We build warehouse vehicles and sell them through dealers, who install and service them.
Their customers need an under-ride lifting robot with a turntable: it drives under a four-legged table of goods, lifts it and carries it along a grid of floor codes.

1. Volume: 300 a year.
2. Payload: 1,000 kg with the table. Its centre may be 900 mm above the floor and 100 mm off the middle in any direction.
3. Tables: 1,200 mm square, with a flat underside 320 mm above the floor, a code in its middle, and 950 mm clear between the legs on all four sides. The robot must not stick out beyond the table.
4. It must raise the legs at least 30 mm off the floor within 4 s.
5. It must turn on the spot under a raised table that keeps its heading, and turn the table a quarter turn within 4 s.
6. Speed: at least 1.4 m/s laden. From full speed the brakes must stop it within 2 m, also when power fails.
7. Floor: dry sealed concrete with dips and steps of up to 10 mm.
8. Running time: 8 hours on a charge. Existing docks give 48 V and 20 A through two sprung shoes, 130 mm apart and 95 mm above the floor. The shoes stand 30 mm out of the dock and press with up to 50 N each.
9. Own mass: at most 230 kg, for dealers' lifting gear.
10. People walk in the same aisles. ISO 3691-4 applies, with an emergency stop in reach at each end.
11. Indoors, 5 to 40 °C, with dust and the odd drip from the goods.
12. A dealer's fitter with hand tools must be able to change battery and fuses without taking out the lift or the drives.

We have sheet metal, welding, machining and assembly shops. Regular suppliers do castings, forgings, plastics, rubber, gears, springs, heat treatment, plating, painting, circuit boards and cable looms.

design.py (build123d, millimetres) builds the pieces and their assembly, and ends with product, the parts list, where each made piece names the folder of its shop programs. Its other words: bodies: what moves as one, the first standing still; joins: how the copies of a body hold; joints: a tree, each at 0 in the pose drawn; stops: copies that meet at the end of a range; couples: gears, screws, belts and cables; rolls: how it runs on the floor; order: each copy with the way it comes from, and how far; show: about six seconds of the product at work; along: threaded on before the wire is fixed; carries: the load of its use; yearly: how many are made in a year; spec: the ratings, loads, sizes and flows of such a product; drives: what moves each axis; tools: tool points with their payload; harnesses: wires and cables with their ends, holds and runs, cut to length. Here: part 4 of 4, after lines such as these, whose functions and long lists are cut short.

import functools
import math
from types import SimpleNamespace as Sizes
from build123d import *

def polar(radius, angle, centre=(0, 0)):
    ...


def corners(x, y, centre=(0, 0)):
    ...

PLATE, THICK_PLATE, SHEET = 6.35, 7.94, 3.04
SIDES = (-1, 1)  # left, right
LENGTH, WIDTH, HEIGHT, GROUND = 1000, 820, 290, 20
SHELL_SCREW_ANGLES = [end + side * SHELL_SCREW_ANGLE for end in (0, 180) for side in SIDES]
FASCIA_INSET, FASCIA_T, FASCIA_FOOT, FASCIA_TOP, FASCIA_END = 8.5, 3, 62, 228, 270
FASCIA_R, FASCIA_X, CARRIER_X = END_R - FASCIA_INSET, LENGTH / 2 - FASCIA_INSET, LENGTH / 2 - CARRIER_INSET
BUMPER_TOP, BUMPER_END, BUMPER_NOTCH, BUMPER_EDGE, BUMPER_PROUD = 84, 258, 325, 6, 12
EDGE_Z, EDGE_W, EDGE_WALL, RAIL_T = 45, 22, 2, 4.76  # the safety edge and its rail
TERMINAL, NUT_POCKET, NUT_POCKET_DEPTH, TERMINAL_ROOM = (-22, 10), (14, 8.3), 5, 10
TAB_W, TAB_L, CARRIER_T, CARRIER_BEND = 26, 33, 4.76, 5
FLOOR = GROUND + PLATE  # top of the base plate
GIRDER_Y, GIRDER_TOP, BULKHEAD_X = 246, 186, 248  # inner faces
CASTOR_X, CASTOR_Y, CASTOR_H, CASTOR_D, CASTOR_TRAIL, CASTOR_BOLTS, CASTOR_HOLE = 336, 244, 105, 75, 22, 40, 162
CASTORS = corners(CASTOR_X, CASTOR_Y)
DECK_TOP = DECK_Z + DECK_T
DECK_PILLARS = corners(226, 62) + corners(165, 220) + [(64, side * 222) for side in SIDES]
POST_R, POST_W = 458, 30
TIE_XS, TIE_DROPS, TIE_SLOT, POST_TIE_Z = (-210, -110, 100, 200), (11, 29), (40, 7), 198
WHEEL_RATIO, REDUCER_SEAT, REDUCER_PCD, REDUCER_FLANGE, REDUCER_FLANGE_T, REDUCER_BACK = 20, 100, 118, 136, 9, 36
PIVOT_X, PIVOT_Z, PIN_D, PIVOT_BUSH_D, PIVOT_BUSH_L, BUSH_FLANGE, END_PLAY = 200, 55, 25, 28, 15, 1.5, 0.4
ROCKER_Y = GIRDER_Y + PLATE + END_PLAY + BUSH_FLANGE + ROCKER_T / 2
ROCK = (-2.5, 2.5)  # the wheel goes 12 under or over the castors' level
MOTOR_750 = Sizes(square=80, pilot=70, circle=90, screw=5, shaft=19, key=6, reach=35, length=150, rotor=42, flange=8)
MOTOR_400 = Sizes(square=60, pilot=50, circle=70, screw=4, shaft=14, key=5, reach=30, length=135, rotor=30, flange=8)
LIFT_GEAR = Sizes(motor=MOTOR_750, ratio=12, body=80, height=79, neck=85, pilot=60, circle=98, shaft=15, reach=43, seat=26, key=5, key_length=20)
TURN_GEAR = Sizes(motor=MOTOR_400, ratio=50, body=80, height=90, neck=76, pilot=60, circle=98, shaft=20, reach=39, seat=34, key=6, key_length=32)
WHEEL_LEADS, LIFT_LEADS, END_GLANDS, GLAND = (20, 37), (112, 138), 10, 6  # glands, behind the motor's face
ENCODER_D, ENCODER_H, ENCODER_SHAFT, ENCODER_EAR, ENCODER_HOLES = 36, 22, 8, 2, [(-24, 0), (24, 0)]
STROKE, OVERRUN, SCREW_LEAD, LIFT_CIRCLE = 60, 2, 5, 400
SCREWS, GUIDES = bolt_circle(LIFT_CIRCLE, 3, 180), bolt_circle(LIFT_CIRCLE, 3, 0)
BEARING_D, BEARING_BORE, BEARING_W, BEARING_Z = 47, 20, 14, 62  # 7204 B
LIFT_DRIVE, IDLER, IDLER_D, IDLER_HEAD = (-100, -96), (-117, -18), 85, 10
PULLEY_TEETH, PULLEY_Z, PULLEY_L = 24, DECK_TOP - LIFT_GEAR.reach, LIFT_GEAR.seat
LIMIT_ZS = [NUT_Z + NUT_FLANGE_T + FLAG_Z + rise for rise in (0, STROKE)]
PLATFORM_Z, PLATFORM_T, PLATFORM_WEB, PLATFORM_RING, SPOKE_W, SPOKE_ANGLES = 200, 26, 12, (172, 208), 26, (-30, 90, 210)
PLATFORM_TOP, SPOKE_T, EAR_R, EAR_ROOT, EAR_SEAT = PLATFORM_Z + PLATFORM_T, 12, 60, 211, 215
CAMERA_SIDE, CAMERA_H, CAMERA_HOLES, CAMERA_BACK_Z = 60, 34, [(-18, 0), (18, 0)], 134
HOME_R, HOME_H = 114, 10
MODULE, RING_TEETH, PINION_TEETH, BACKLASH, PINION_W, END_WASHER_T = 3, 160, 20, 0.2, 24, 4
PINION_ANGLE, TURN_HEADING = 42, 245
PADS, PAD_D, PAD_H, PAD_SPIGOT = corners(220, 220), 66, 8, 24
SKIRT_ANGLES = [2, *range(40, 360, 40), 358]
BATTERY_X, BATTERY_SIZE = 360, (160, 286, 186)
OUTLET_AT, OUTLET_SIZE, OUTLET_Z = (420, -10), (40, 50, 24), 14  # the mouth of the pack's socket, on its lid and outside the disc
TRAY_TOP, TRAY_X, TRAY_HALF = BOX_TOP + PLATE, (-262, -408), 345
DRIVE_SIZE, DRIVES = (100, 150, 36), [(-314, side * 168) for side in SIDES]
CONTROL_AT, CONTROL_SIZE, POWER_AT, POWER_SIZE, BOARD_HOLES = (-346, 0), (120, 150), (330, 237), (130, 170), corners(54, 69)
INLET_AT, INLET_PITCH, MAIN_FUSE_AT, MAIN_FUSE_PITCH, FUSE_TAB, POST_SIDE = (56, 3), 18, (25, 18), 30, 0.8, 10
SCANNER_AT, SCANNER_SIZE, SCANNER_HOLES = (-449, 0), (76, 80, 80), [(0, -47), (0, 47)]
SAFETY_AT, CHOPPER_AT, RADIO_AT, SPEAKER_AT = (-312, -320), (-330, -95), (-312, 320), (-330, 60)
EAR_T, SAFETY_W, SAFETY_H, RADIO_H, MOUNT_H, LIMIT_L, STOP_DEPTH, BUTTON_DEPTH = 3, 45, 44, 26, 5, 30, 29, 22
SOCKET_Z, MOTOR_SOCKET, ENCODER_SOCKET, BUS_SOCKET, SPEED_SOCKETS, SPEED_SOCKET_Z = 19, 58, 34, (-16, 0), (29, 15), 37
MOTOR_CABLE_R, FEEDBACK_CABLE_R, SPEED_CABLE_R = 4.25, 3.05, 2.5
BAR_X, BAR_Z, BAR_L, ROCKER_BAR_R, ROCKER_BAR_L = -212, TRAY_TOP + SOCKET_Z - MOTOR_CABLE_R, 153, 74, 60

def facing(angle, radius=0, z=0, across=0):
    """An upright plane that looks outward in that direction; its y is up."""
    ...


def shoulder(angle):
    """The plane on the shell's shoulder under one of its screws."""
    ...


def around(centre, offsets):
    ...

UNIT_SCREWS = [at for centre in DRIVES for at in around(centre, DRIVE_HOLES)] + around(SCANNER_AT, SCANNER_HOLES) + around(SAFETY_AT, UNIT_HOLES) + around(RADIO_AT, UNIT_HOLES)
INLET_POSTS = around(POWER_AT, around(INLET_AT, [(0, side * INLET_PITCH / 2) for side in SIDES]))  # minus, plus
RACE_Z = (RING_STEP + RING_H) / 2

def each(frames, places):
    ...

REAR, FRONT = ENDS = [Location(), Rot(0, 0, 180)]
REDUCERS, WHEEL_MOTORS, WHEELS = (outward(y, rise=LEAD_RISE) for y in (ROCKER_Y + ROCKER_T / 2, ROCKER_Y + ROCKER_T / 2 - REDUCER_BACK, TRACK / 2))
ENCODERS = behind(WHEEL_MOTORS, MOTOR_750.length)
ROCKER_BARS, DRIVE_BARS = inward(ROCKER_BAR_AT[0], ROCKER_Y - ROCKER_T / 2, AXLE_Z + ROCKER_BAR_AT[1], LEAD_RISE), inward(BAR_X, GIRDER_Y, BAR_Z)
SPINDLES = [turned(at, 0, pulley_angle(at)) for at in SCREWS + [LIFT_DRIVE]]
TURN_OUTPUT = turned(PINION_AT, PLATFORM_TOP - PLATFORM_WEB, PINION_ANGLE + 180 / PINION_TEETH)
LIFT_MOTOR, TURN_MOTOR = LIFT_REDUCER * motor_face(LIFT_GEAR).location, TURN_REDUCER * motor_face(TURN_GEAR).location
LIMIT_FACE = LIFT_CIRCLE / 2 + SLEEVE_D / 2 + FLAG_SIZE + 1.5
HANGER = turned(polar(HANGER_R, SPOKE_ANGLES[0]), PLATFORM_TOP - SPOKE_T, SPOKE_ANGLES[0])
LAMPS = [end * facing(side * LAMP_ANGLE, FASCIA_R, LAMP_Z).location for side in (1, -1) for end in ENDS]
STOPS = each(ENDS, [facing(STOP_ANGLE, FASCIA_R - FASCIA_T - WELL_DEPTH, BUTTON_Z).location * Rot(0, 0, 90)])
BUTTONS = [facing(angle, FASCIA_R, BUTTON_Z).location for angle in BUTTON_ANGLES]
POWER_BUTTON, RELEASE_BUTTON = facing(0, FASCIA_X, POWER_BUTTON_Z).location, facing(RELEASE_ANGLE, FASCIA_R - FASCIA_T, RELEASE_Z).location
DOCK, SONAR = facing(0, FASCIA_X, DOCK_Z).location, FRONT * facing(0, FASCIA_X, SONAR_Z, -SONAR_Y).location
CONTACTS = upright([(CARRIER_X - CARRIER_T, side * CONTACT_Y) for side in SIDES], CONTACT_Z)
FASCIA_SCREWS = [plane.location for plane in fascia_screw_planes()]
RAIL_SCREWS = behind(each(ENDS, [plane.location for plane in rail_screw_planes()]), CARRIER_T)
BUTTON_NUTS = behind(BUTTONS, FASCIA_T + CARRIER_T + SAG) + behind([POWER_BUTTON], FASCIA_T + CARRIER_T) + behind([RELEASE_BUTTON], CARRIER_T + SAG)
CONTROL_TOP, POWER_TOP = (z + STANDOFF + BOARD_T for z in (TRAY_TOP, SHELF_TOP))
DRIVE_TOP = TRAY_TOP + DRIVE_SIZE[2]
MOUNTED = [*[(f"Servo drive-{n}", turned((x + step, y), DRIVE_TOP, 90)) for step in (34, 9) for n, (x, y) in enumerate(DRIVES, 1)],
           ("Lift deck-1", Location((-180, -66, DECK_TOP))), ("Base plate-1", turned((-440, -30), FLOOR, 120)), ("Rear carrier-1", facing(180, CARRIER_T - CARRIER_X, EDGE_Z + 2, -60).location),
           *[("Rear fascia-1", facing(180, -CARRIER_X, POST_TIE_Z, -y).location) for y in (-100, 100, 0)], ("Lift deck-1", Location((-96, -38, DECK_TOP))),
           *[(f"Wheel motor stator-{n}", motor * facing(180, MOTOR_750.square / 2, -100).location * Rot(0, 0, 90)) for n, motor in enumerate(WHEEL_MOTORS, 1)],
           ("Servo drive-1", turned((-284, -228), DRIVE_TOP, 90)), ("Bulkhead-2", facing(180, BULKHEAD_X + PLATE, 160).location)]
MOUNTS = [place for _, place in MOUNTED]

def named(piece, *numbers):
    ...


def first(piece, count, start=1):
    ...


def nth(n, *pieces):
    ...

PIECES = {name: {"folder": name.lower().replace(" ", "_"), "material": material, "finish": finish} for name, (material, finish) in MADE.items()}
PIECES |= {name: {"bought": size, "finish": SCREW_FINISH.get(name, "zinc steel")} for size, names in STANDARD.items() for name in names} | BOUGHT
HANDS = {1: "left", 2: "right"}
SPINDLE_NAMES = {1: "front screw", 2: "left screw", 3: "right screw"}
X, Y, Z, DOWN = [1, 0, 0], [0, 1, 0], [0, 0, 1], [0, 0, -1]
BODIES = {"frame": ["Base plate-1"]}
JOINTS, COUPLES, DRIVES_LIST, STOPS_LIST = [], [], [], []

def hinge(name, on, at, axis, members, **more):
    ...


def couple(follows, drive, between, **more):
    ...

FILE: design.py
for (n, hand), side in zip(HANDS.items(), SIDES):
    hinge(f"{hand} rocker", "frame", (PIVOT_X, side * ROCKER_Y, PIVOT_Z), Y,
          nth(n, "Rocker", "Castor arm", "Wheel reducer housing", "Wheel motor stator", "Safety encoder case", "Rocker tie bar") + nth(n + 11, "Tie mount") + nth(n + 2, "Castor plate") + named("Pivot bush", n, n + 2)
          + [copy for piece, count in (("Wheel reducer screw", 6), ("Motor screw", 4), ("Rear castor screw", 4), ("Castor arm screw", 3), ("Buffer stud", 2), ("Buffer rubber", 2),
                                       ("Encoder screw", 2), ("Tie bar screw", 2))
             for copy in first(piece, count, count * (n - 1) + 1)], range=ROCK)
    hinge(f"{hand} wheel", f"{hand} rocker", WHEELS[n - 1].position, Y, nth(n, "Wheel hub", "Tyre", "Wheel reducer output") + first("Wheel screw", 6, 6 * n - 5))
    hinge(f"{hand} rotor", f"{hand} rocker", WHEEL_MOTORS[n - 1].position, Y, nth(n, "Wheel motor rotor", "Wheel reducer input", "Safety encoder hub"))
    couple(f"{hand} rotor", f"{hand} wheel", nth(n, "Wheel reducer input", "Wheel reducer output"), ratio=WHEEL_RATIO, unit=True)
    DRIVES_LIST.append({"joint": f"{hand} wheel", "by": nth(n, "Wheel motor stator", "Wheel motor rotor"), "rated": 41, "peak": 120, "speed": 900, "brake": True})
    STOPS_LIST += [{"joint": f"{hand} rocker", "at": at, "between": [buffer, seat]} for at, buffer, seat in zip(ROCK, first("Buffer rubber", 2, 2 * n - 1), ("Base plate-1", f"Stop lug-{n}"))]
for n, ((x, y), on) in enumerate(zip(CASTORS, ("frame", "frame", "left rocker", "right rocker")), 1):
    hinge(f"castor {n} swivel", on, (x, y, CASTOR_H - 11), Z, nth(n, "Castor fork"))
    hinge(f"castor {n} wheel", f"castor {n} swivel", (x + CASTOR_TRAIL, y, CASTOR_D / 2), Y, nth(n, "Castor wheels"))

BODIES["platform"] = [
    *nth(1, "Lift platform", "Turn reducer housing", "Turn motor stator", "Home sensor", "Cable hanger", "Limit flag", "Slewing bearing inner ring"), "Code camera-2",
    *[copy for piece, count in (("Ball nut", 3), ("Lift sleeve", 3), ("Ball nut screw", 12), ("Sleeve screw", 12), ("Guide post", 3), ("Stop collar", 3), ("Collar screw", 3),
                                ("Guide post screw", 3), ("Turn reducer screw", 4), ("Turn motor screw", 4), ("Upper camera screw", 2), ("Home sensor screw", 2),
                                ("Hanger screw", 2), ("Slewing ring screw", 12)) for copy in first(piece, count)]]
JOINTS.append({"name": "lift", "type": "slide", "on": "frame", "moves": "platform", "at": [*GUIDES[0], PLATFORM_Z - 50], "axis": Z, "range": [-OVERRUN, STROKE + OVERRUN]})
STOPS_LIST += [{"joint": "lift", "at": -OVERRUN, "between": nth(1, "Lift platform", "Guide stand")}, {"joint": "lift", "at": STROKE + OVERRUN, "between": nth(1, "Stop collar", "Guide stand")}]
for n, name in SPINDLE_NAMES.items():
    hinge(name, "frame", (*SCREWS[n - 1], BEARING_Z + BEARING_W), Z, nth(n, "Ball screw", "Lock nut", "Pulley", "Key", "Pulley set screw") + named("Bearing inner ring", n, n + 3))
couple("front screw", "lift", nth(1, "Ball screw", "Ball nut"), ratio=-360 / SCREW_LEAD, unit=True)  # all three screws lift alike; the other two are coupled through the belt
hinge("lift pulley", "frame", (*LIFT_DRIVE, DECK_TOP), Z, ["Lift reducer output-1"] + nth(4, "Pulley", "Key", "Pulley set screw"))
couple("lift pulley", "front screw", named("Pulley", 4, 1), belt="Lift belt-1")
for n in (2, 3):
    couple(SPINDLE_NAMES[n], "lift pulley", named("Pulley", n, 4), belt="Lift belt-1")
hinge("idler", "frame", (*IDLER, PULLEY_Z + PULLEY_L / 2), Z, ["Idler roller-1"])
couple("idler", "lift pulley", ["Idler roller-1", "Pulley-4"], belt="Lift belt-1", crossed=True)  # the belt is not crossed: the idler runs on its back
hinge("lift rotor", "frame", LIFT_MOTOR.position, Y, nth(1, "Lift motor rotor", "Lift reducer input"))
couple("lift rotor", "lift pulley", nth(1, "Lift reducer input", "Lift reducer output"), ratio=LIFT_GEAR.ratio, unit=True)
DRIVES_LIST.append({"joint": "lift", "by": nth(1, "Lift motor stator", "Lift motor rotor"), "rated": 15000, "peak": 22000, "speed": 20, "brake": True})  # the drive's current limit holds the peak to what the belt bears

hinge("turntable", "platform", (0, 0, PLATFORM_TOP + RACE_Z), Z,
      nth(1, "Slewing bearing gear ring", "Disc spider", "Guard skirt", "Top plate", "Centre ring", "Camera window", "Home flag")
      + first("Spider screw", 12) + first("Skirt screw", len(SKIRT_ANGLES)) + first("Top plate screw", 16) + first("Locating pad", 4) + first("Pad screw", 4))
hinge("pinion", "platform", TURN_OUTPUT.position, Z, nth(1, "Pinion", "Turn reducer output", "Pinion washer", "Pinion screw", "Pinion key"))
couple("pinion", "turntable", nth(1, "Pinion", "Slewing bearing gear ring"), ratio=-RING_TEETH / PINION_TEETH)
hinge("turn rotor", "platform", TURN_MOTOR.position, (*polar(1, TURN_HEADING), 0), nth(1, "Turn motor rotor", "Turn reducer input"))
couple("turn rotor", "pinion", nth(1, "Turn reducer input", "Turn reducer output"), ratio=TURN_GEAR.ratio, unit=True)
DRIVES_LIST.append({"joint": "turntable", "by": nth(1, "Turn motor stator", "Turn motor rotor"), "rated": 200, "peak": 400, "speed": 45, "brake": True})  # set by the drive's current limit; the brake puts 65 N m on the reducer

# The frame is MIG welded; lenses, glass, ultrasonic sensor, safety edges and bumpers are bonded with elastic polyurethane; tie mounts stick by their own tape.
PILLARS = first("Pillar", len(DECK_PILLARS)) + first("Dowel pillar", 2)
WELDED = first("Girder", 2) + first("Bulkhead", 2) + first("Castor box", 2) + PILLARS + first("Shell post", 4) + ["Board shelf-1"]
JOINS = [
    *[[copy, "Base plate-1", "weld"] for copy in WELDED],
    *[[girder, bulkhead, "weld"] for girder in first("Girder", 2) for bulkhead in first("Bulkhead", 2)],
    *[[box, "Bulkhead-2", "weld"] for box in first("Castor box", 2)], ["Board shelf-1", "Bulkhead-1", "weld"],
    *[[*nth(n, "Stop lug", "Girder"), "weld"] for n in (1, 2)], ["Stop well-1", "Rear carrier-1", "weld"], ["Stop well-2", "Front carrier-1", "weld"],
    *[[terminal, "Power board-1", "solder"] for terminal in first("Board terminal", 4)],
    *[[dowel, seat, "press"] for dowel, seat in zip(first("Dowel", 4), named("Base plate", 1, 1) + first("Dowel pillar", 2))],
    *[[f"Pivot bush-{n + k}", f"Rocker-{n}", "press"] for n in (1, 2) for k in (0, 2)],  # sold oversize for an H7 bore, drawn as fitted
    *[[f"Guide bush-{n + k}", f"Guide stand-{n}", "press"] for n in (1, 2, 3) for k in (0, 3)],  # sold oversize for an H7 bore, drawn as fitted
    *[[*nth(n, "Tyre", "Wheel hub"), "overmould"] for n in (1, 2)],
    ["Camera window-1", "Centre ring-1", "glue"], ["Camera window-2", "Belt hatch-1", "glue"], ["Ultrasonic sensor-1", "Front fascia-1", "glue"],
    *[[*nth(n, "Safety edge", "Bumper rail"), "glue"] for n in (1, 2)],
    *[[f"{end} bumper-1", copy, "glue"] for n, end in enumerate(("Rear", "Front"), 1) for copy in nth(n, "Safety edge", "Bumper rail")],
    *[[copy, band, "glue"] for n, band in enumerate(("Rear fascia-1", "Front fascia-1"), 1) for copy in nth(n, "Lamp lens A", "Lamp lens B")],
    *[[f"Tie mount-{n}", base, "glue"] for n, (base, _) in enumerate(MOUNTED, 1)],
]


# ---- Order of assembly
def put(what, way=None, travel=40):
    what = [what] if isinstance(what, str) else what
    return {"put": what} if way is None else {"put": what, "from": list(way), "travel": travel}


def group(name, *steps):
    return {"group": name, "steps": list(steps)}


def out_of(place, sign=1):
    return place.z_axis.direction * sign


def one_by_one(piece, places, start=1, sign=1, travel=20):
    return [put(f"{piece}-{n}", out_of(place, sign), travel) for n, place in enumerate(places, start)]


def keyed_pulley(n):
    way = SPINDLES[n - 1].x_axis.direction
    return [put(f"Key-{n}", way, 8), put(f"Pulley-{n}", DOWN), put(f"Pulley set screw-{n}", way, 24)]


def castor(n, screws):
    """It is swivelled half a turn for its last two screws."""
    return [put(nth(n, "Castor plate", "Castor fork", "Castor wheels"), DOWN, 100), put(screws[:2], DOWN, 100),
            put(screws[2:], DOWN, 100) | {"aside": {f"Castor wheels-{n}": [-2 * CASTOR_TRAIL, 0, 0]}}]


def drive_unit(n, side):
    out, back = [0, side, 0], [0, -side, 0]
    return [
        group(f"wheel {n}", put(f"Wheel hub-{n}"), {"put": [f"Tyre-{n}"], "in_place": "poured"}),  # injected round the hub in its mould
        group(f"drive unit {n}", put(f"Rocker-{n}"), put(f"Pivot bush-{n}", out), put(f"Pivot bush-{n + 2}", back), *[put(nth(k, "Buffer stud", "Buffer rubber"), way) for k, way in ((2 * n - 1, DOWN), (2 * n, Z))],
              put(nth(n, "Wheel reducer housing", "Wheel reducer output", "Wheel reducer input"), out, 50), put(first("Wheel reducer screw", 6, 6 * n - 5), out),
              put(nth(n, "Wheel motor stator", "Wheel motor rotor"), back, 50), put(first("Motor screw", 4, 4 * n - 3), back, 170),
              put(nth(n, "Safety encoder case", "Safety encoder hub"), back), put(first("Encoder screw", 2, 2 * n - 1), back), put(f"Tie mount-{n + 11}", out_of(MOUNTS[n + 10])),
              put(f"Rocker tie bar-{n}", back), put(first("Tie bar screw", 2, 2 * n - 1), back),
              put(f"@wheel {n}", out, 60), put(first("Wheel screw", 6, 6 * n - 5), out)),
        put(f"Drive tie bar-{n}", Z, 120), {"put": first("Tie bar screw", 2, 2 * n + 3), "path": [[0, -20 * side, 0], [30, 0, 0], [0, 0, 140]]},
        put(f"@drive unit {n}", out, 340), put(f"Pivot pin-{n}", out, 170), put(f"Wheel guard-{n}", Z, 200), put(first("Guard screw", 2, 2 * n - 1), Z),
        put(f"Castor arm-{n}", out, 240), put(first("Castor arm screw", 3, 3 * n - 2), Z), *castor(n + 2, first("Rear castor screw", 4, 4 * n - 3)),
        put(f"Dowel-{n}", Z), put(f"Sill-{n}", out), put(first("Sill screw", 8)[n - 1::2], Z, 70), put(f"Pin set screw-{n}", Z),
    ]


def fascia_group(n, band):
    """The fascia with its lamps, built aside."""
    steps = [put(band)]
    for lens_name, k in (("Lamp lens A", n), ("Lamp lens B", n + 2)):
        inward = out_of(LAMPS[k - 1], -1)
        steps += [put(f"{lens_name}-{n}", inward), put(f"Lamp board-{k}", inward), put(first("Lamp screw", 2, 2 * k - 1), inward)]
    return group(f"fascia {n}", *steps)


def stop_steps(n):
    inward = out_of(STOPS[n - 1], -1)
    return [put(nth(n, "Emergency stop body", "Emergency stop head"), -inward), put(f"Emergency stop ring-{n}", inward), put(f"Emergency stop contacts-{n}", inward)]


def bumper_group(n, bumper, way):
    return group(f"bumper {n}", put(f"Bumper rail-{n}"), put(f"Safety edge-{n}", way, 260), put(bumper, way, 260))


def bumper_steps(n, way):
    places = RAIL_SCREWS[8 * n - 8:8 * n]
    return [put(f"@bumper {n}", way, 260), *one_by_one("Rail washer", places, 8 * n - 7), *one_by_one("Rail screw", places, 8 * n - 7)]


TURN_BACK = out_of(TURN_MOTOR, -1)
ORDER = [
    put("Base plate-1"), put(PILLARS, Z), put(first("Bulkhead", 2), Z), put(first("Girder", 2), Z, 120), put("Stop lug-1", [0, -1, 0]), put("Stop lug-2", Y),
    put(first("Castor box", 2) + ["Board shelf-1"], Z, 120), put(first("Shell post", 4), Z), put(first("Dowel", 2, 3), Z),
    *castor(1, first("Castor screw", 4)), *castor(2, first("Castor screw", 4, 5)),
    *[group(f"screw {n}", put(nth(n, "Ball screw", "Ball nut")), put(f"Lift sleeve-{n}", Z, 120), put(first("Ball nut screw", 4, 4 * n - 3), DOWN)) for n in (1, 2, 3)],
    *[group(f"stand {n}", put(f"Guide stand-{n}"), put(f"Guide bush-{n}", Z, 100), put(f"Guide bush-{n + 3}", Z)) for n in (1, 2, 3)],
    group("lift gearmotor", put(nth(1, "Lift reducer housing", "Lift reducer output", "Lift reducer input")), put(nth(1, "Lift motor stator", "Lift motor rotor"), Y), put(first("Motor screw", 4, 9), Y, 170)),
    group("floor camera", put("Camera bracket-1"), put("Code camera-1", DOWN, 80), put(first("Camera bracket screw", 2), Z)),
    group("lift", put("Lift deck-1"), put(named("Tie mount", 5, 11), Z), put(first("Bearing housing", 3), Z), put(first("Housing screw", 12), Z),
          *[put(nth(n, "Bearing outer ring", "Bearing inner ring"), Z) for n in range(1, 7)], put(first("Bearing circlip", 3), Z, 12),
          *[put(f"@screw {n}", Z, 80) for n in (1, 2, 3)], put(first("Lock nut", 3), DOWN),
          *[put(f"@stand {n}", Z) for n in (1, 2, 3)], put(first("Stand screw", 12), DOWN),
          put(first("Guide post", 3), Z, 170), put(first("Stop collar", 3), DOWN), put(first("Collar screw", 3), DOWN),
          put("@floor camera", Z), put(first("Camera bracket screw", 2, 3), Z), put("@lift gearmotor", Z, 200), put(first("Lift reducer screw", 4), Z, 140),
          *[step for n in (1, 2, 3, 4) for step in keyed_pulley(n)], put("Limit flag-1", [-1, 0, 0]),
          put(nth(1, "Idler eccentric", "Idler roller"), DOWN), put("Idler screw-1", DOWN),
          {"put": ["Lift belt-1"], "in_place": "wound"}),  # the endless belt is laid slack over the pulleys' free ends, then tightened by the eccentric
    put("@lift", Z, 260), put(first("Deck screw", len(DECK_PILLARS)), Z), put(first("Limit sensor", 2), [-1, 0, 0]), put(first("Sensor nut", 2) + ["Tie mount-15"], [-1, 0, 0]),
    put(first("Hatch standoff", 3), DOWN), group("hatch", put("Belt hatch-1"), put("Camera window-2", Z)), put("@hatch", DOWN), put(first("Hatch screw", 3), DOWN),
    *drive_unit(1, -1), *drive_unit(2, 1),
    group("turn gearmotor", put(nth(1, "Turn reducer housing", "Turn reducer output", "Turn reducer input")), put(nth(1, "Turn motor stator", "Turn motor rotor"), TURN_BACK),
          put(first("Turn motor screw", 4), TURN_BACK, 150), put("Pinion key-1", TURN_OUTPUT.x_axis.direction, 10)),
    group("platform", put("Lift platform-1"), put("@turn gearmotor", DOWN, 60), put(first("Turn reducer screw", 4), Z), put("Code camera-2", Z), put(first("Upper camera screw", 2), DOWN),
          put("Home sensor-1", Z), put(first("Home sensor screw", 2), Z), put("Cable hanger-1", DOWN), put(first("Hanger screw", 2), DOWN)),
    put("@platform", Z, 200), put(first("Guide post screw", 3), Z), put(first("Sleeve screw", 12), Z),
    put(nth(1, "Slewing bearing inner ring", "Slewing bearing gear ring"), Z), put(first("Slewing ring screw", 12), Z), put("Pinion-1", Z), put("Pinion washer-1", Z), put("Pinion screw-1", Z),
    put(nth(1, "Speaker", "Brake chopper"), Z, 120), put(first("Unit screw", 4), Z), put("Tie mount-6", Z, 120),
    group("electrics", put("Electrics plate-1"), put(first("Servo drive", 2) + nth(1, "Safety controller", "Radio", "Laser scanner"), Z), put(first("Unit screw", len(UNIT_SCREWS), 5), Z),
          put(first("Standoff", 4), Z), put("Control board-1", Z), put(first("Control roof standoff", 4), Z), put(first("Tie mount", 4) + ["Tie mount-14"], Z)),
    {"put": ["@electrics"], "path": [[0, 0, 160]]}, put(first("Electrics plate screw", 4), Z),
    group("power board", put("Power board-1"), put(first("Board terminal", 4), Z), put("Main fuse-1", Z), put(first("Board terminal screw", 4), Z)),
    put(first("Standoff", 4, 5), Z), put("@power board", Z), put(first("Power roof standoff", 3) + ["Power board screw-1"], Z), put("Battery-1", X, 260), put(first("Battery screw", 2), Z),
    fascia_group(1, "Rear fascia-1"), bumper_group(1, "Rear bumper-1", X),
    group("rear end", put("Rear carrier-1"), put("Stop well-1", out_of(STOPS[0], -1)), put("@fascia 1", X, 240), *one_by_one("Fascia screw", FASCIA_SCREWS[4:]),
          *stop_steps(1), *one_by_one("Push button", BUTTONS, travel=40), put("Power button-1", X),
          put("Brake release button-1", out_of(RELEASE_BUTTON)), *one_by_one("Button nut", BUTTON_NUTS),
          put("Docking sensor-1", [-1, 0, 0]), put(first("Docking sensor screw", 2), [-1, 0, 0]), put(first("Contact block", 2), [-1, 0, 0]), put(first("Contact block screw", 4), X),
          put(first("Terminal nut", 2), Z), put(first("Charging contact", 2), X, 50), put(first("Contact screw", 4) + first("Terminal screw", 2), Z),
          *bumper_steps(1, X), put(first("Tie mount", 4, 7), [-1, 0, 0])),
    put("@rear end", X, 260), put(first("Carrier screw", 4), Z),
    fascia_group(2, "Front fascia-1"), bumper_group(2, "Front bumper-1", [-1, 0, 0]),
    group("front end", put("Front carrier-1"), put("Stop well-2", out_of(STOPS[1], -1)), put("@fascia 2", [-1, 0, 0], 240), *one_by_one("Fascia screw", each([FRONT], FASCIA_SCREWS), 7),
          *stop_steps(2), put("Ultrasonic sensor-1", X), *bumper_steps(2, [-1, 0, 0])),
    put("@front end", [-1, 0, 0], 260), put(first("Carrier screw", 4, 5), Z),
    put(nth(1, "Drip roof", "Power roof"), Z), put(first("Roof screw", 7), Z),
    put("Shell-1", Z, 240), *one_by_one("Shell screw", [shoulder(angle).location for angle in SHELL_SCREW_ANGLES]),
    # the skirt is a split strip, sprung open and wrapped round the rim
    group("spider", put("Disc spider-1"), put("Guard skirt-1", DOWN), *one_by_one("Skirt screw", [facing(angle).location for angle in SKIRT_ANGLES])),
    put("@spider", Z, 80), put(first("Spider screw", 12), Z, 50),
    group("top", put("Centre ring-1"), put("Camera window-1", Z), put("Home flag-1", DOWN), put("Top plate-1", Z), put(first("Top plate screw", 8), Z)),
    put("@top", Z, 60), put(first("Top plate screw", 8, 9), Z), put(first("Locating pad", 4), Z), put(first("Pad screw", 4), Z),
]

# ---- Wiring
# Rails
#   BAT        battery, 42 to 55 V, through an SB50 plug on its lid, a pair of 16 mm2 and the 50 A main fuse; the robot draws 44 A at most without end
#   DRIVE      BAT behind the main contactor K1, precharged through the force-guided relay K3; a 30 A fuse and a pair of AWG12 to each twin drive,
#              whose supply current is limited to 21 A (45 A for 2 s): rated torque at full speed, peak torque to 1 m/s; the left bus carries the brake chopper
#   CHARGER    the two rear contacts, 20 A, fuse 30 A; dead until the charge contactor K2 closes
#   VIN        from BAT or CHARGER, each through a 3 A fuse and a diode: with a flat battery a charger on the contacts runs the controls, closes K2 and frees the brakes
#   +24V       converter U1, 1.67 A: control board, safety controller, sensors, lamps, contactor coils
#   +24V_DRIVE converter U2, through a 3 A fuse: the drives' logic with their encoders, 0.25 A each, and +24V_BRAKE; 1.9 A in all
#   +24V_BRAKE +24V_DRIVE behind the safety controller's two brake contacts: the four brakes, 0.35 A each, through the drives' brake outputs
#   +3V3       converter on the control board, 0.5 A
# Loads and inputs
#   left wheel and turning motor, their encoders and brakes: left drive; right wheel and lift motor: right drive; 20 A each, 60 A peak
#   drives and battery: CAN; cameras, scanner, ultrasonic sensor and docking link: RS-485; radio: an RS-485 line of its own
#   each data pair is twisted or screened; in the braided looms the pairs are listed as single wires
#   lift limits, turntable home and start button: 24 V inputs; lamps, speaker and K2: low-side outputs of the control board, which also measures VIN, DRIVE and CHARGER
#   both stop buttons (two channels, in series), both safety edges, the scanner's two outputs, the mirror contacts of K1 and K3, and the reset button: safety controller,
#   which lets the drives brake, then takes their torque off by STO1 and STO2 and drops K1, K3 and +24V_BRAKE; the brakes close by their springs
#   it reads a safety encoder on each wheel motor by a cable of its own, and both lift limits: the robot counts as empty only with LOW on and HIGH off, and both on is a fault
#   it picks the scanner's field by speed and load, and holds reversing and docking to 0.1 m/s and the corners in a turn on the spot to 0.3 m/s, where the edge's travel is enough
#   the release button opens the wheel brakes for pushing, but only the safety controller gives them current: on a fresh press at standstill, for 30 s, below 0.3 m/s
#   the power button switches the battery's output
CAMERA_NETS = ["+24V", "GND", "BUS_A", "BUS_B"]
DRIVE_NETS = ["+24V_DRIVE", "GND", "CAN_H", "CAN_L", "STO1", "STO2", "RELEASE", "GND", "+24V_BRAKE", "GND"]
LINK_NETS = ["+24V", "GND", "CAN_H", "CAN_L", "BUS_A", "BUS_B", "STOP1_MID", "STOP1_IN", "STOP2_MID", "STOP2_IN",
             "+24V_DRIVE", "GND", "EDGE_REAR", "START", "RESET", "RELEASE", "LAMP_REAR", "MAIN", "CHARGE", "VIN_LEVEL", "DRIVE_LEVEL", "CHARGER_LEVEL", "PRECHARGE", "MIRROR"]
SAFETY_NETS = ["+24V", "GND", "STOP1_OUT", "STOP1_IN", "STOP2_OUT", "STOP2_IN", "RESET", "EDGE_FRONT", "EDGE_REAR", "OSSD1", "OSSD2", "MAIN",
               "STO1", "STO2", "+24V_BRAKE", "+24V_DRIVE", "RELEASE", "HIGH", "FIELD1", "FIELD2", "SAFE", "LOW", "PRECHARGE", "MIRROR"]
# Two-pin plugs have a series for each job, so that none fits another's socket: lamps JST XH, safety edges latched Micro-Fit, brake release JST VH.
SOCKETS = {  # kind, place on the board, turn, and the nets of each thing that hangs on it, pin by pin
    "Control board": {
        "J1": ("Micro-Fit", (51, 34), 90, {"link": LINK_NETS}), "J2": ("Micro-Fit", (26, -66), 0, {"unit": SAFETY_NETS}),
        "J3": ("XH", (52, -50), 90, {"camera": CAMERA_NETS, "home": ["+24V", "GND", "HOME"]}), "J4": ("XH", (52, -30), 90, {"camera": CAMERA_NETS}),
        "J5": ("XH", (52, -14), 90, {"unit": ["+24V", "GND", "LOW"]}), "J6": ("XH", (52, 0), 90, {"unit": ["+24V", "GND", "HIGH"]}),
        "J7": ("Micro-Fit", (-8, -66), 0, {"unit": DRIVE_NETS}), "J8": ("Micro-Fit", (-8, 66), 0, {"unit": DRIVE_NETS}),
        "J9": ("Micro-Fit", (26, 66), 0, {"unit": ["+24V", "GND", "RADIO_A", "RADIO_B"]}), "J10": ("XH", (-52, -18), 90, {"unit": CAMERA_NETS + ["OSSD1", "OSSD2", "FIELD1", "FIELD2"]}),
        "J11": ("XH", (-52, 6), 90, {"unit": CAMERA_NETS}), "J12": ("XH", (-52, -40), 90, {"lamp": ["+24V", "LAMP_FRONT"]}),
        "J13": ("XH", (-52, 28), 90, {"lamp": ["+24V", "LAMP_FRONT"], "stop": ["STOP1_OUT", "STOP1_MID", "STOP2_OUT", "STOP2_MID"]}),
        "J14": ("Micro-Fit", (-52, -55), 90, {"unit": ["EDGE_FRONT", "GND"]}), "J15": ("XH", (-52, 54), 90, {"unit": ["+24V", "GND", "SOUND"]}),
    },
    "Power board": {
        "J1": ("M5 terminals", INLET_AT, 90, {"unit": ["GND", "PACK"]}), "J2": ("XT60-F", (-30, 77), 0, {"unit": ["GND", "DRIVE_LEFT"]}),
        "J3": ("XT60-F", (-30, 58), 0, {"unit": ["GND", "DRIVE_RIGHT"]}), "J4": ("XH", (22, -79), 0, {"unit": ["CAN_H", "CAN_L", "WAKE_A", "WAKE_B"]}),
        "J5": ("XT60-M", (58, -54), 90, {"left": ["GND"], "right": ["CHARGER"]}), "J6": ("Micro-Fit", (-56, -36), 90, {"link": LINK_NETS}),
        "J7": ("Micro-Fit", (28, -67), 0, {"lamp": ["+24V", "LAMP_REAR"], "stop": ["STOP1_MID", "STOP1_IN", "STOP2_MID", "STOP2_IN"], "start": ["+24V", "START"],
                                          "reset": ["+24V", "RESET"], "power": ["WAKE_A", "WAKE_B"], "dock": CAMERA_NETS}),
        "J8": ("XH", (49, 32), 90, {"lamp": ["+24V", "LAMP_REAR"]}), "J9": ("VH", (58, 32), 90, {"unit": ["+24V", "RELEASE"]}),
        "J10": ("Micro-Fit", (40, -79), 90, {"unit": ["EDGE_REAR", "GND"]}),
    },
}
CONTROL, POWER = SOCKETS
NET_COLOURS = {"GND": "black", "+24V": "red", "+24V_DRIVE": "orange", "+24V_BRAKE": "violet", "DRIVE_LEFT": "red", "DRIVE_RIGHT": "red", "CHARGER": "red", "CAN_H": "yellow", "CAN_L": "green"}
CORE_COLOURS = ["white", "brown", "blue", "grey", "violet", "pink"]
FEEDBACK = ["ENCODER_5V", "ENCODER_0V", "DATA_A", "DATA_B", "BRAKE_A", "BRAKE_B"]
SIN_COS = ["SPEED_5V", "SPEED_0V", "SIN_A", "SIN_B", "COS_A", "COS_B"]
FORWARD, LEFT = [-1, 0, 0], [0, -1, 0]

DRIVE_FACE, DRIVE_PLUG_Z = DRIVES[0][0] + DRIVE_SIZE[0] / 2, TRAY_TOP + SOCKET_Z


def colour(net, pin):
    return NET_COLOURS.get(net, CORE_COLOURS[pin % len(CORE_COLOURS)])


def plug(board_name, ref):
    return {"board": f"{board_name}-1", "ref": ref, "keyed": "label, and the length of its lead"}


def above(board_name, ref, z, dx=0, dy=0):
    (x, y), = around(CONTROL_AT if board_name == CONTROL else POWER_AT, [SOCKETS[board_name][ref][1]])
    return [x + dx, y + dy, z]


def lead(copy, at, out):
    return {"on": copy, "by": "lead", "at": list(at), "out": list(out)}


def back_lead(copy, place, depth, across=0):
    return lead(copy, (place * Pos(0, across, -depth)).position, out_of(place, -1))


def socket(copy, kind, at, out, row):
    return {"on": copy, "by": kind, "at": list(at), "out": out, "row": row, "keyed": "label, and the length of its lead"}


def drive_socket(side, kind, outboard):
    return socket(f"Servo drive-{1 + (side > 0)}", kind, (DRIVE_FACE, side * (DRIVES[1][1] + outboard), DRIVE_PLUG_Z), X, Y)


def stop_terminals(n):
    pins = {str(k): (STOPS[n - 1] * Pos(x, y, -STOP_DEPTH)).position for k, (x, y) in enumerate(corners(5, 9), 1)}
    return back_lead(f"Emergency stop contacts-{n}", STOPS[n - 1], STOP_DEPTH) | {"by": "ferrule", "pins": pins}


def tabs(copy, place):
    return back_lead(copy, place, BUTTON_DEPTH) | {"by": "spade 2.8", "pitch": 8, "row": Z}


def lamp(n):
    return {"board": f"Lamp board-{n}", "ref": "J1"}


def tie(copy, at, along):
    return {"tie": copy, "at": list(at), "along": list(along)}


def on_mount(n, radius):
    return tie(f"Tie mount-{n}", (MOUNTS[n - 1] * Pos(0, 0, MOUNT_H + radius)).position, MOUNTS[n - 1].x_axis.direction)


def on_post(n, radius):
    angle = SHELL_SCREW_ANGLES[n - 1]
    return tie(f"Shell post-{n}", (*polar(POST_R - radius, angle), POST_TIE_Z), (*polar(1, angle + 90), 0))


def girder_ties(side, names, radius):
    """Along the top edge, from the rear to the front."""
    places = {"a": TIE_XS[3] - 12, "b": TIE_XS[2] - 12, "middle": -12, "c": TIE_XS[1] - 12, "d": TIE_XS[0]}
    return {name: tie(f"Girder-{1 + (side > 0)}", (places[name], side * (GIRDER_Y + PLATE / 2), GIRDER_TOP + radius), X) for name in names}


def by_girder(side, x, radius, drop):
    return tie(f"Girder-{1 + (side > 0)}", (x, side * (GIRDER_Y - radius), GIRDER_TOP - drop), X)


def on_bars(n, y, radius, drive_y):
    """A tie on each side of the rocker's joint, so far from the robot's middle."""
    return [tie(f"{name}-{n}", (bar * Pos(0, abs(bar.position.Y) - at, radius)).position, bar.x_axis.direction)
            for name, bar, at in (("Rocker tie bar", ROCKER_BARS[n - 1], y), ("Drive tie bar", DRIVE_BARS[n - 1], drive_y))]


def inboard_ties(n):
    return {f"{name} tie": tie(f"Drive tie bar-{n}", (BAR_X, DRIVES[n - 1][1] - SIDES[n - 1] * inboard, BAR_Z + radius), X)
            for name, inboard, radius in (("power", MOTOR_SOCKET, MOTOR_CABLE_R), ("feedback", ENCODER_SOCKET, FEEDBACK_CABLE_R))}


def on_hanger(y, drop):
    return tie("Cable hanger-1", (HANGER * Pos(0, y, -drop)).position, HANGER.x_axis.direction)


def pins_of(board_name, ref):
    """Net, the board's pin, the far end and its pin."""
    far = [(net, end, k) for end, nets in SOCKETS[board_name][ref][3].items() for k, net in enumerate(nets, 1)]
    return [(net, pin, end, k) for pin, (net, end, k) in enumerate(far, 1)]


def loom(name, board_name, ref, ends, runs, holds=None, size="AWG24", amps=0.3, cover="sleeve", kinds=None, rails=None):
    """A harness from one socket of a board: single wires in a cover, or a cable of the given kind to each end. rails: supplies with a current of their own."""
    pins = pins_of(board_name, ref)
    loads = {net: amps for net in NET_COLOURS if "CAN" not in net} | (rails or {})
    harness = {"name": name, "after": "Carrier screw-8", "ends": {"plug": plug(board_name, ref), **ends}, "holds": holds or {}}
    if kinds:
        cores = {end: [[net, str(pin), str(k), colour(net, pin), amps] for net, pin, far, k in pins if far == end] for end in kinds}
        return harness | {"runs": runs, "cables": [{"kind": kind, "from": "plug", "to": end, "cores": cores[end]} for end, kind in kinds.items()]}
    return harness | {"runs": [{"via": run, "cover": cover} for run in runs],
                      "wires": [[net + ">LAMP" * (end == "lamp" and k == 2), f"plug.{pin}", f"{end}.{k}", f"{size} {colour(net, pin)}", loads.get(net, 0.1)] for net, pin, end, k in pins]}


def motor_cables(name, side, outboard, leads, runs, mm2, amps, holds=None):
    ends = {"power": drive_socket(side, "MR60", outboard * MOTOR_SOCKET), "feedback": drive_socket(side, "Micro-Fit 2x3", outboard * ENCODER_SOCKET), "winding": leads[0], "encoder": leads[1]}
    cables = [{"kind": kind, "from": a, "to": b, "cores": [[net, str(k), str(k), CORE_COLOURS[k - 1], load] for k, net in enumerate(nets, 1)]}
              for kind, a, b, nets, load in ((f"3x{mm2} robot cable", "power", "winding", "UVW", amps), ("6x0.25 screened robot cable", "feedback", "encoder", FEEDBACK, 0.35))]
    return {"name": name, "after": "Electrics plate screw-4", "ends": ends, "holds": holds or {}, "runs": runs, "cables": cables}


def speed_cables():
    """From each safety encoder along its motor and over both tie bars to the safety controller."""
    ends, runs, cables = {}, [], []
    holds = {"mast": on_mount(15, SPEED_CABLE_R), "mount": on_mount(14, 4.2)}
    ways = ([105, [-255, -190, 160]], [222, [-246, 180, 152], [-257, 140, 158], "mast", 231])
    for (n, hand), encoder, x, way in zip(HANDS.items(), ENCODERS, SPEED_SOCKETS, ways):
        unit, motor, rocker, frame, far = (f"{hand} {place}" for place in ("encoder", "motor", "rocker", "frame", "plug"))
        ends[unit] = lead(f"Safety encoder case-{n}", (encoder * Pos(-ENCODER_D / 2 - 1, 0, ENCODER_H - 6)).position, -encoder.x_axis.direction)
        ends[far] = socket("Safety controller-1", "Micro-Fit 2x3", (SAFETY_AT[0] + x, SAFETY_AT[1] + SAFETY_W / 2, TRAY_TOP + SPEED_SOCKET_Z), Y, X)
        holds |= dict(zip((rocker, frame), on_bars(n, 203, SPEED_CABLE_R, 190))) | {motor: on_mount(n + 11, SPEED_CABLE_R)}
        runs += [[unit, 84, motor, 70, rocker, 146, frame, *way, "mount"], ["mount", 64, far]]
        cables.append({"kind": "6x0.14 screened robot cable", "from": far, "to": unit, "cores": [[f"{net}_{n}", str(k), str(k), CORE_COLOURS[k - 1], 0.1] for k, net in enumerate(SIN_COS, 1)]})
    return {"name": "Safety encoders", "after": "Electrics plate screw-4", "ends": ends, "holds": holds, "runs": runs, "cables": cables}


def side_harnesses(n, side):
    hand, drive, y = HANDS[n].title(), f"Servo drive-{n}", DRIVES[n - 1][1]
    glands = [lead(f"Wheel motor stator-{n}", (WHEEL_MOTORS[n - 1] * Pos(-MOTOR_750.square / 2 - GLAND, 0, -depth)).position, -WHEEL_MOTORS[n - 1].x_axis.direction) for depth in WHEEL_LEADS]
    bars = {f"{name} {place}": hold for name, gland, radius, outboard in zip(("power", "feedback"), glands, (MOTOR_CABLE_R, FEEDBACK_CABLE_R), (MOTOR_SOCKET, ENCODER_SOCKET))
            for place, hold in zip(("rocker", "frame"), on_bars(n, abs(gland["at"][1]), radius, abs(y) + outboard))}
    ties = {name: by_girder(side, x + 12, 4.8, 6) for name, x in zip(("a", "b", "middle", "c"), (TIE_XS[3], TIE_XS[2], 0, TIE_XS[1]))}
    if side < 0:
        ties["mast"] = tie("Bulkhead-1", (BULKHEAD_X + PLATE + 4.8, 0, 150), Y)
        start = ["plug", 345, above(POWER, "J2", 200, -4, -14), [288, 250, 198], [286, 165, 178], [264, 130, 165], [262, 90, 160], "mast", 285, [262, -185, 170], [245, -232, 180], "a"]
    else:
        start = ["plug", 140, above(POWER, "J3", 190, -20, -10), [250, 250, 184], "a"]
    return [
        motor_cables(f"{hand} wheel motor", side, 1, glands, [["power", 38, "power frame", 145, "power rocker", 28, "winding"],
                                                              ["feedback", 44, "feedback frame", 145, "feedback rocker", 28, "encoder"]], 2.5, 16, bars),
        loom(f"{hand} drive supply", POWER, f"J{n + 1}", {"unit": drive_socket(side, "XT60", 0)}, [start + [101, "b", 101, "middle", 111, "c", 185, "unit"]], ties, "AWG12 silicone", 21, "braid"),
        loom(f"{hand} drive bus", CONTROL, f"J{n + 6}", {"unit": socket(drive, "Micro-Fit 2x5", (*around(DRIVES[n - 1], [BUS_SOCKET])[0], DRIVE_TOP), Z, X)},
             [["plug", 150, [-345, 0.7 * y, 192], "unit"]], size="AWG22", amps=0.7, cover="twisted", rails={"+24V_DRIVE": 0.25}),
    ]


EDGE_LEADS = [back_lead(f"Safety edge-{n}", end * facing(0, CARRIER_X, EDGE_Z).location, CARRIER_T + 3) for n, end in enumerate(ENDS, 1)]
BATTERY_SIDE = BATTERY_SIZE[1] / 2
HARNESSES = [
    *side_harnesses(1, -1), *side_harnesses(2, 1), speed_cables(),
    motor_cables("Lift motor", 1, -1, [lead("Lift motor stator-1", (LIFT_MOTOR * Pos(-MOTOR_750.square / 2 - GLAND, 0, -depth)).position, FORWARD) for depth in LIFT_LEADS],
                 [["power", 38, "power tie", 70, "winding"], ["feedback", 44, "feedback tie", 70, "encoder"]], 2.5, 16, inboard_ties(2)),
    motor_cables("Turning motor", -1, -1, [back_lead("Turn motor stator-1", TURN_MOTOR, MOTOR_400.length + GLAND, side * END_GLANDS) for side in SIDES],
                 [["winding", 73, "hanger"], ["encoder", 72, "hanger"], {"via": ["hanger", 285, [190, -135, 140], [180, -215, 158], "b", 97, "middle", 107, "c"], "cover": "braid"},
                  ["c", 185, "power tie", 38, "power"], ["c", 167, "feedback tie", 44, "feedback"]],
                 1.5, 9, {**inboard_ties(1), "hanger": on_hanger(-7, 92), "b": by_girder(-1, TIE_XS[2] - 4, 7, 20), "middle": by_girder(-1, 0, 7, 20), "c": by_girder(-1, TIE_XS[1] + 4, 7, 20)}),
    loom("Platform sensors", CONTROL, "J3", {"camera": lead("Code camera-2", (0, -CAMERA_SIDE / 2 - GLAND, PLATFORM_TOP + 7), LEFT),
                                             "home": lead("Home sensor-1", (*polar(9, SPOKE_ANGLES[0] - 90, polar(97, SPOKE_ANGLES[0])), PLATFORM_TOP + HOME_H / 2), (*polar(1, SPOKE_ANGLES[0] - 90), 0))},
         [["camera", 170, [12, -72, 215], [60, -68, 180], "hanger"], ["home", 105, [68, -78, 205], "hanger"],
          {"via": ["hanger", 270, [178, -140, 176], [170, -222, 188], "b", 101, "middle", 111, "c", 89, "d", 130, "mount", 150, above(CONTROL, "J3", 178, 4, -36), "plug"], "cover": "braid"}],
         {"hanger": on_hanger(-21.5, 44), **girder_ties(-1, ("b", "middle", "c", "d"), 4.2), "mount": on_mount(1, 4.2)},
         amps=0.2, kinds={"camera": "4x0.14 screened robot cable", "home": "3x0.14 robot cable"}),
    loom("Floor camera", CONTROL, "J4", {"camera": lead("Code camera-1", (0, -CAMERA_SIDE / 2 - GLAND, CAMERA_BACK_Z - 7), LEFT)},
         [["camera", 145, [-20, -68, 110], [-52, -46, 88], "near", 95, [-135, -50, 80], "mount", 205, [-232, -70, 115], [-262, -48, 176], "plug"]], {"near": on_mount(11, 2.4), "mount": on_mount(5, 2.4)},
         amps=0.2, kinds={"camera": "4x0.14 screened robot cable"}),
    loom("Lower limit", CONTROL, "J5", {"unit": lead("Limit sensor-1", (-LIMIT_FACE - LIMIT_L, 0, LIMIT_ZS[0]), FORWARD)}, [["plug", 80, [-286, -16, 162], [-279, -12, 140], "unit"]], size="AWG26", amps=0.1),
    loom("Upper limit", CONTROL, "J6", {"unit": lead("Limit sensor-2", (-LIMIT_FACE - LIMIT_L, 0, LIMIT_ZS[1]), FORWARD)}, [["plug", 60, "unit"]], size="AWG26", amps=0.1),
    loom("Link", CONTROL, "J1", {"link": plug(POWER, "J6")},
         [["plug", 170, above(CONTROL, "J1", 190, 4, 40), "mount", 130, "d", 89, "c", 111, "middle", 101, "b", 101, "a", 120, "link"]],
         {"mount": on_mount(2, 4.5), **girder_ties(1, ("a", "b", "middle", "c", "d"), 4.5)}, amps=1.6, cover="braid", rails={"+24V_DRIVE": 1.9}),
    loom("Safety controller", CONTROL, "J2", {"unit": socket("Safety controller-1", "Micro-Fit 2x12", (*SAFETY_AT, TRAY_TOP + SAFETY_H), Z, X)},
         [["plug", 130, above(CONTROL, "J2", 182, 4, -30), "mount", 185, [-308, -285, 202], "unit"]], {"mount": on_mount(3, 4.5)}, amps=0.5, cover="braid",
         rails={"+24V_DRIVE": 1.4, "+24V_BRAKE": 1.4}),
    loom("Radio", CONTROL, "J9", {"unit": socket("Radio-1", "Micro-Fit 2x2", (*RADIO_AT, TRAY_TOP + RADIO_H), Z, X)},
         [["plug", 130, above(CONTROL, "J9", 176, 4, 25), "mount", 175, [-308, 290, 180], "unit"]], {"mount": on_mount(4, 2.2)}, cover="twisted"),
    loom("Scanner", CONTROL, "J10", {"unit": lead("Laser scanner-1", (SCANNER_AT[0] + 24, -SCANNER_SIZE[1] / 2, TRAY_TOP + 20), LEFT)}, [["plug", 95, [-405, -34, 168], [-418, -54, 154], "unit"]], size="AWG26", cover="twisted"),
    loom("Ultrasonic sensor", CONTROL, "J11", {"unit": back_lead("Ultrasonic sensor-1", SONAR, FASCIA_T + 14)}, [["plug", 145, [-415, 25, 195], "unit"]], size="AWG26", amps=0.1, cover="twisted"),
    loom("Front left lamp", CONTROL, "J12", {"lamp": lamp(2)}, [["plug", 190, above(CONTROL, "J12", 188, -14, -35), "post", 105, [-390, -250, 197], "lamp"]], {"post": on_post(4, 1.8)}, amps=0.1),
    loom("Front right corner", CONTROL, "J13", {"lamp": lamp(4), "stop": stop_terminals(2)},
         [["plug", 205, above(CONTROL, "J13", 190, -14, 35), "post", 105, [-390, 250, 197], "lamp"], ["post", 110, [-380, 226, 170], "stop"]], {"post": on_post(3, 2.6)}, amps=0.1),
    loom("Front bumper strip", CONTROL, "J14", {"unit": EDGE_LEADS[1]}, [["plug", 180, [-408, -60, 158], [-418, -72, 120], [-424, -64, 60], "mount", 60, "unit"]], {"mount": on_mount(6, 1.8)}, amps=0.1),
    loom("Speaker", CONTROL, "J15", {"unit": lead("Speaker-1", (SPEAKER_AT[0] - 33, SPEAKER_AT[1], FLOOR + 20), FORWARD)}, [["plug", 185, [-408, 58, 158], [-418, 68, 120], [-412, 62, 65], "unit"]]),
    {"name": "Brake chopper", "after": "Electrics plate screw-4",
     "ends": {"plug": socket("Servo drive-1", "XT60", (DRIVE_FACE - DRIVE_SIZE[0], DRIVES[0][1], DRIVE_PLUG_Z), FORWARD, Y),
              "unit": lead("Brake chopper-1", (CHOPPER_AT[0] - 37, CHOPPER_AT[1], FLOOR + 16), FORWARD)},
     "runs": [{"via": ["plug", 195, [-420, -145, 125], [-418, -108, 65], "unit"], "cover": "braid"}],
     "wires": [["GND", "plug.1", "unit.1", "AWG12 silicone black", 2], ["DRIVE_LEFT", "plug.2", "unit.2", "AWG12 silicone red", 2]]},
    {"name": "Battery", "after": "Carrier screw-8",
     "ends": {"plug": socket("Battery-1", "SB50", (*OUTLET_AT, FLOOR + BATTERY_SIZE[2] + OUTLET_Z), Y, X),
              **{pole: {"on": f"Board terminal-{n}", "by": "ring M5", "at": [*INLET_POSTS[n - 1], POWER_TOP + POST_SIDE], "out": X, "row": Z} for n, pole in ((1, "minus"), (2, "plus"))}},
     "holds": {"post": on_post(2, -PLATE - 8)},
     "runs": [{"via": ["plug", 200, [440, 110, 228], "post"], "cover": "braid"}, ["post", 70, "minus"], ["post", 81, "plus"]],
     "wires": [["GND", "plug.1", "minus.1", "16 mm2 silicone black", 44], ["PACK", "plug.2", "plus.1", "16 mm2 silicone red", 44]]},
    loom("Battery bus", POWER, "J4", {"unit": lead("Battery-1", (BATTERY_X - 40, BATTERY_SIDE, 180), Y)}, [["plug", 55, "unit"]], cover="twisted"),
    loom("Charging contacts", POWER, "J5", {hand: {"on": f"Charging contact-{n}", "by": "ring M5", "at": (CONTACTS[n - 1] * Pos(*TERMINAL, SHEET)).position, "out": Y, "row": Z} for n, hand in HANDS.items()},
         [["plug", 138, above(POWER, "J5", 184, 18, -12), [446, 158, 150], "fork", 50, "right"], ["fork", 185, [449, 70, 125], [452, 10, 118], "left"]],
         {"fork": {"at": [456, 130, 128], "along": [-0.3, 1, 0.5]}}, "AWG12 silicone", 20, "braid"),
    loom("Rear panel", POWER, "J7", {"lamp": lamp(3), "stop": stop_terminals(1), "start": tabs("Push button-1", BUTTONS[0]), "reset": tabs("Push button-2", BUTTONS[1]),
                                    "power": tabs("Power button-1", POWER_BUTTON), "dock": back_lead("Docking sensor-1", DOCK, FASCIA_T + CARRIER_T + 10)},
         [["plug", 180, [372, 160, 198], [445, 152, 196], "right", 101, "middle", 101, "left", 120, "left post", 105, [390, -250, 197], "lamp"],
          ["middle", 95, [462, -24, 175], "dock"], ["middle", 145, [456, -32, 175], [447, -16, 125], "power"],
          ["left post", 110, [382, -228, 172], "stop"], ["left post", 160, [375, -235, 185], [360, -268, 146], "start"], ["left post", 195, [385, -228, 192], [345, -258, 178], [340, -292, 144], "reset"]],
         {"right": on_mount(9, 4), "middle": on_mount(10, 4), "left": on_mount(8, 3.4), "left post": on_post(1, 3.4)}, amps=0.1, cover="braid"),
    loom("Rear right lamp", POWER, "J8", {"lamp": lamp(1)}, [["plug", 70, "lamp"]], amps=0.1),
    loom("Brake release", POWER, "J9", {"unit": lead("Brake release button-1", (RELEASE_BUTTON * Pos(0, 8.5, 3 - BUTTON_DEPTH)).position, Z)}, [["plug", 135, [402, 270, 172], [420, 262, 130], "unit"]], size="AWG22", amps=0.1),
    loom("Rear bumper strip", POWER, "J10", {"unit": EDGE_LEADS[0]}, [["plug", 260, [388, 155, 172], [420, 153, 110], [455, 145, 58], "mount", 80, [462, 16, 46], "unit"]], {"mount": on_mount(7, 1.8)}, amps=0.1),
]

product = {
    "name": "Under-ride warehouse lifting robot with turntable",
    "yearly": 300,
    "pieces": PIECES,
    "bodies": BODIES,
    "joins": JOINS,
    "joints": JOINTS,
    "couples": COUPLES,
    "stops": STOPS_LIST,
    "drives": DRIVES_LIST,
    "rolls": {"along": [-1, 0, 0], "wheels": [[f"{hand} wheel", f"Tyre-{n}"] for n, hand in HANDS.items()] + [[f"castor {n} wheel", f"Castor wheels-{n}"] for n in (1, 2, 3, 4)]},
    "tools": [{"on": "Top plate-1", "at": [0, 0, HEIGHT], "payload_kg": 1000}],
    "carries": [{"on": first("Locating pad", 4), "newtons": 9810}],
    "harnesses": HARNESSES,
    "order": ORDER,
    "show": [{"move": {"roll": 600}, "seconds": 1.5}, {"light": True, "seconds": 0.3}, {"move": {"lift": STROKE}, "seconds": 3}, {"move": {"turntable": 90}, "seconds": 2},
             {"move": {"roll": 0}, "seconds": 1.5}, {"move": {"lift": 0}, "seconds": 3}],
    "spec": {"size": [LENGTH + 2 * BUMPER_PROUD, WIDTH, HEIGHT + PAD_H], "grams": 202000, "volts": 48, "run_hours": 8},
}
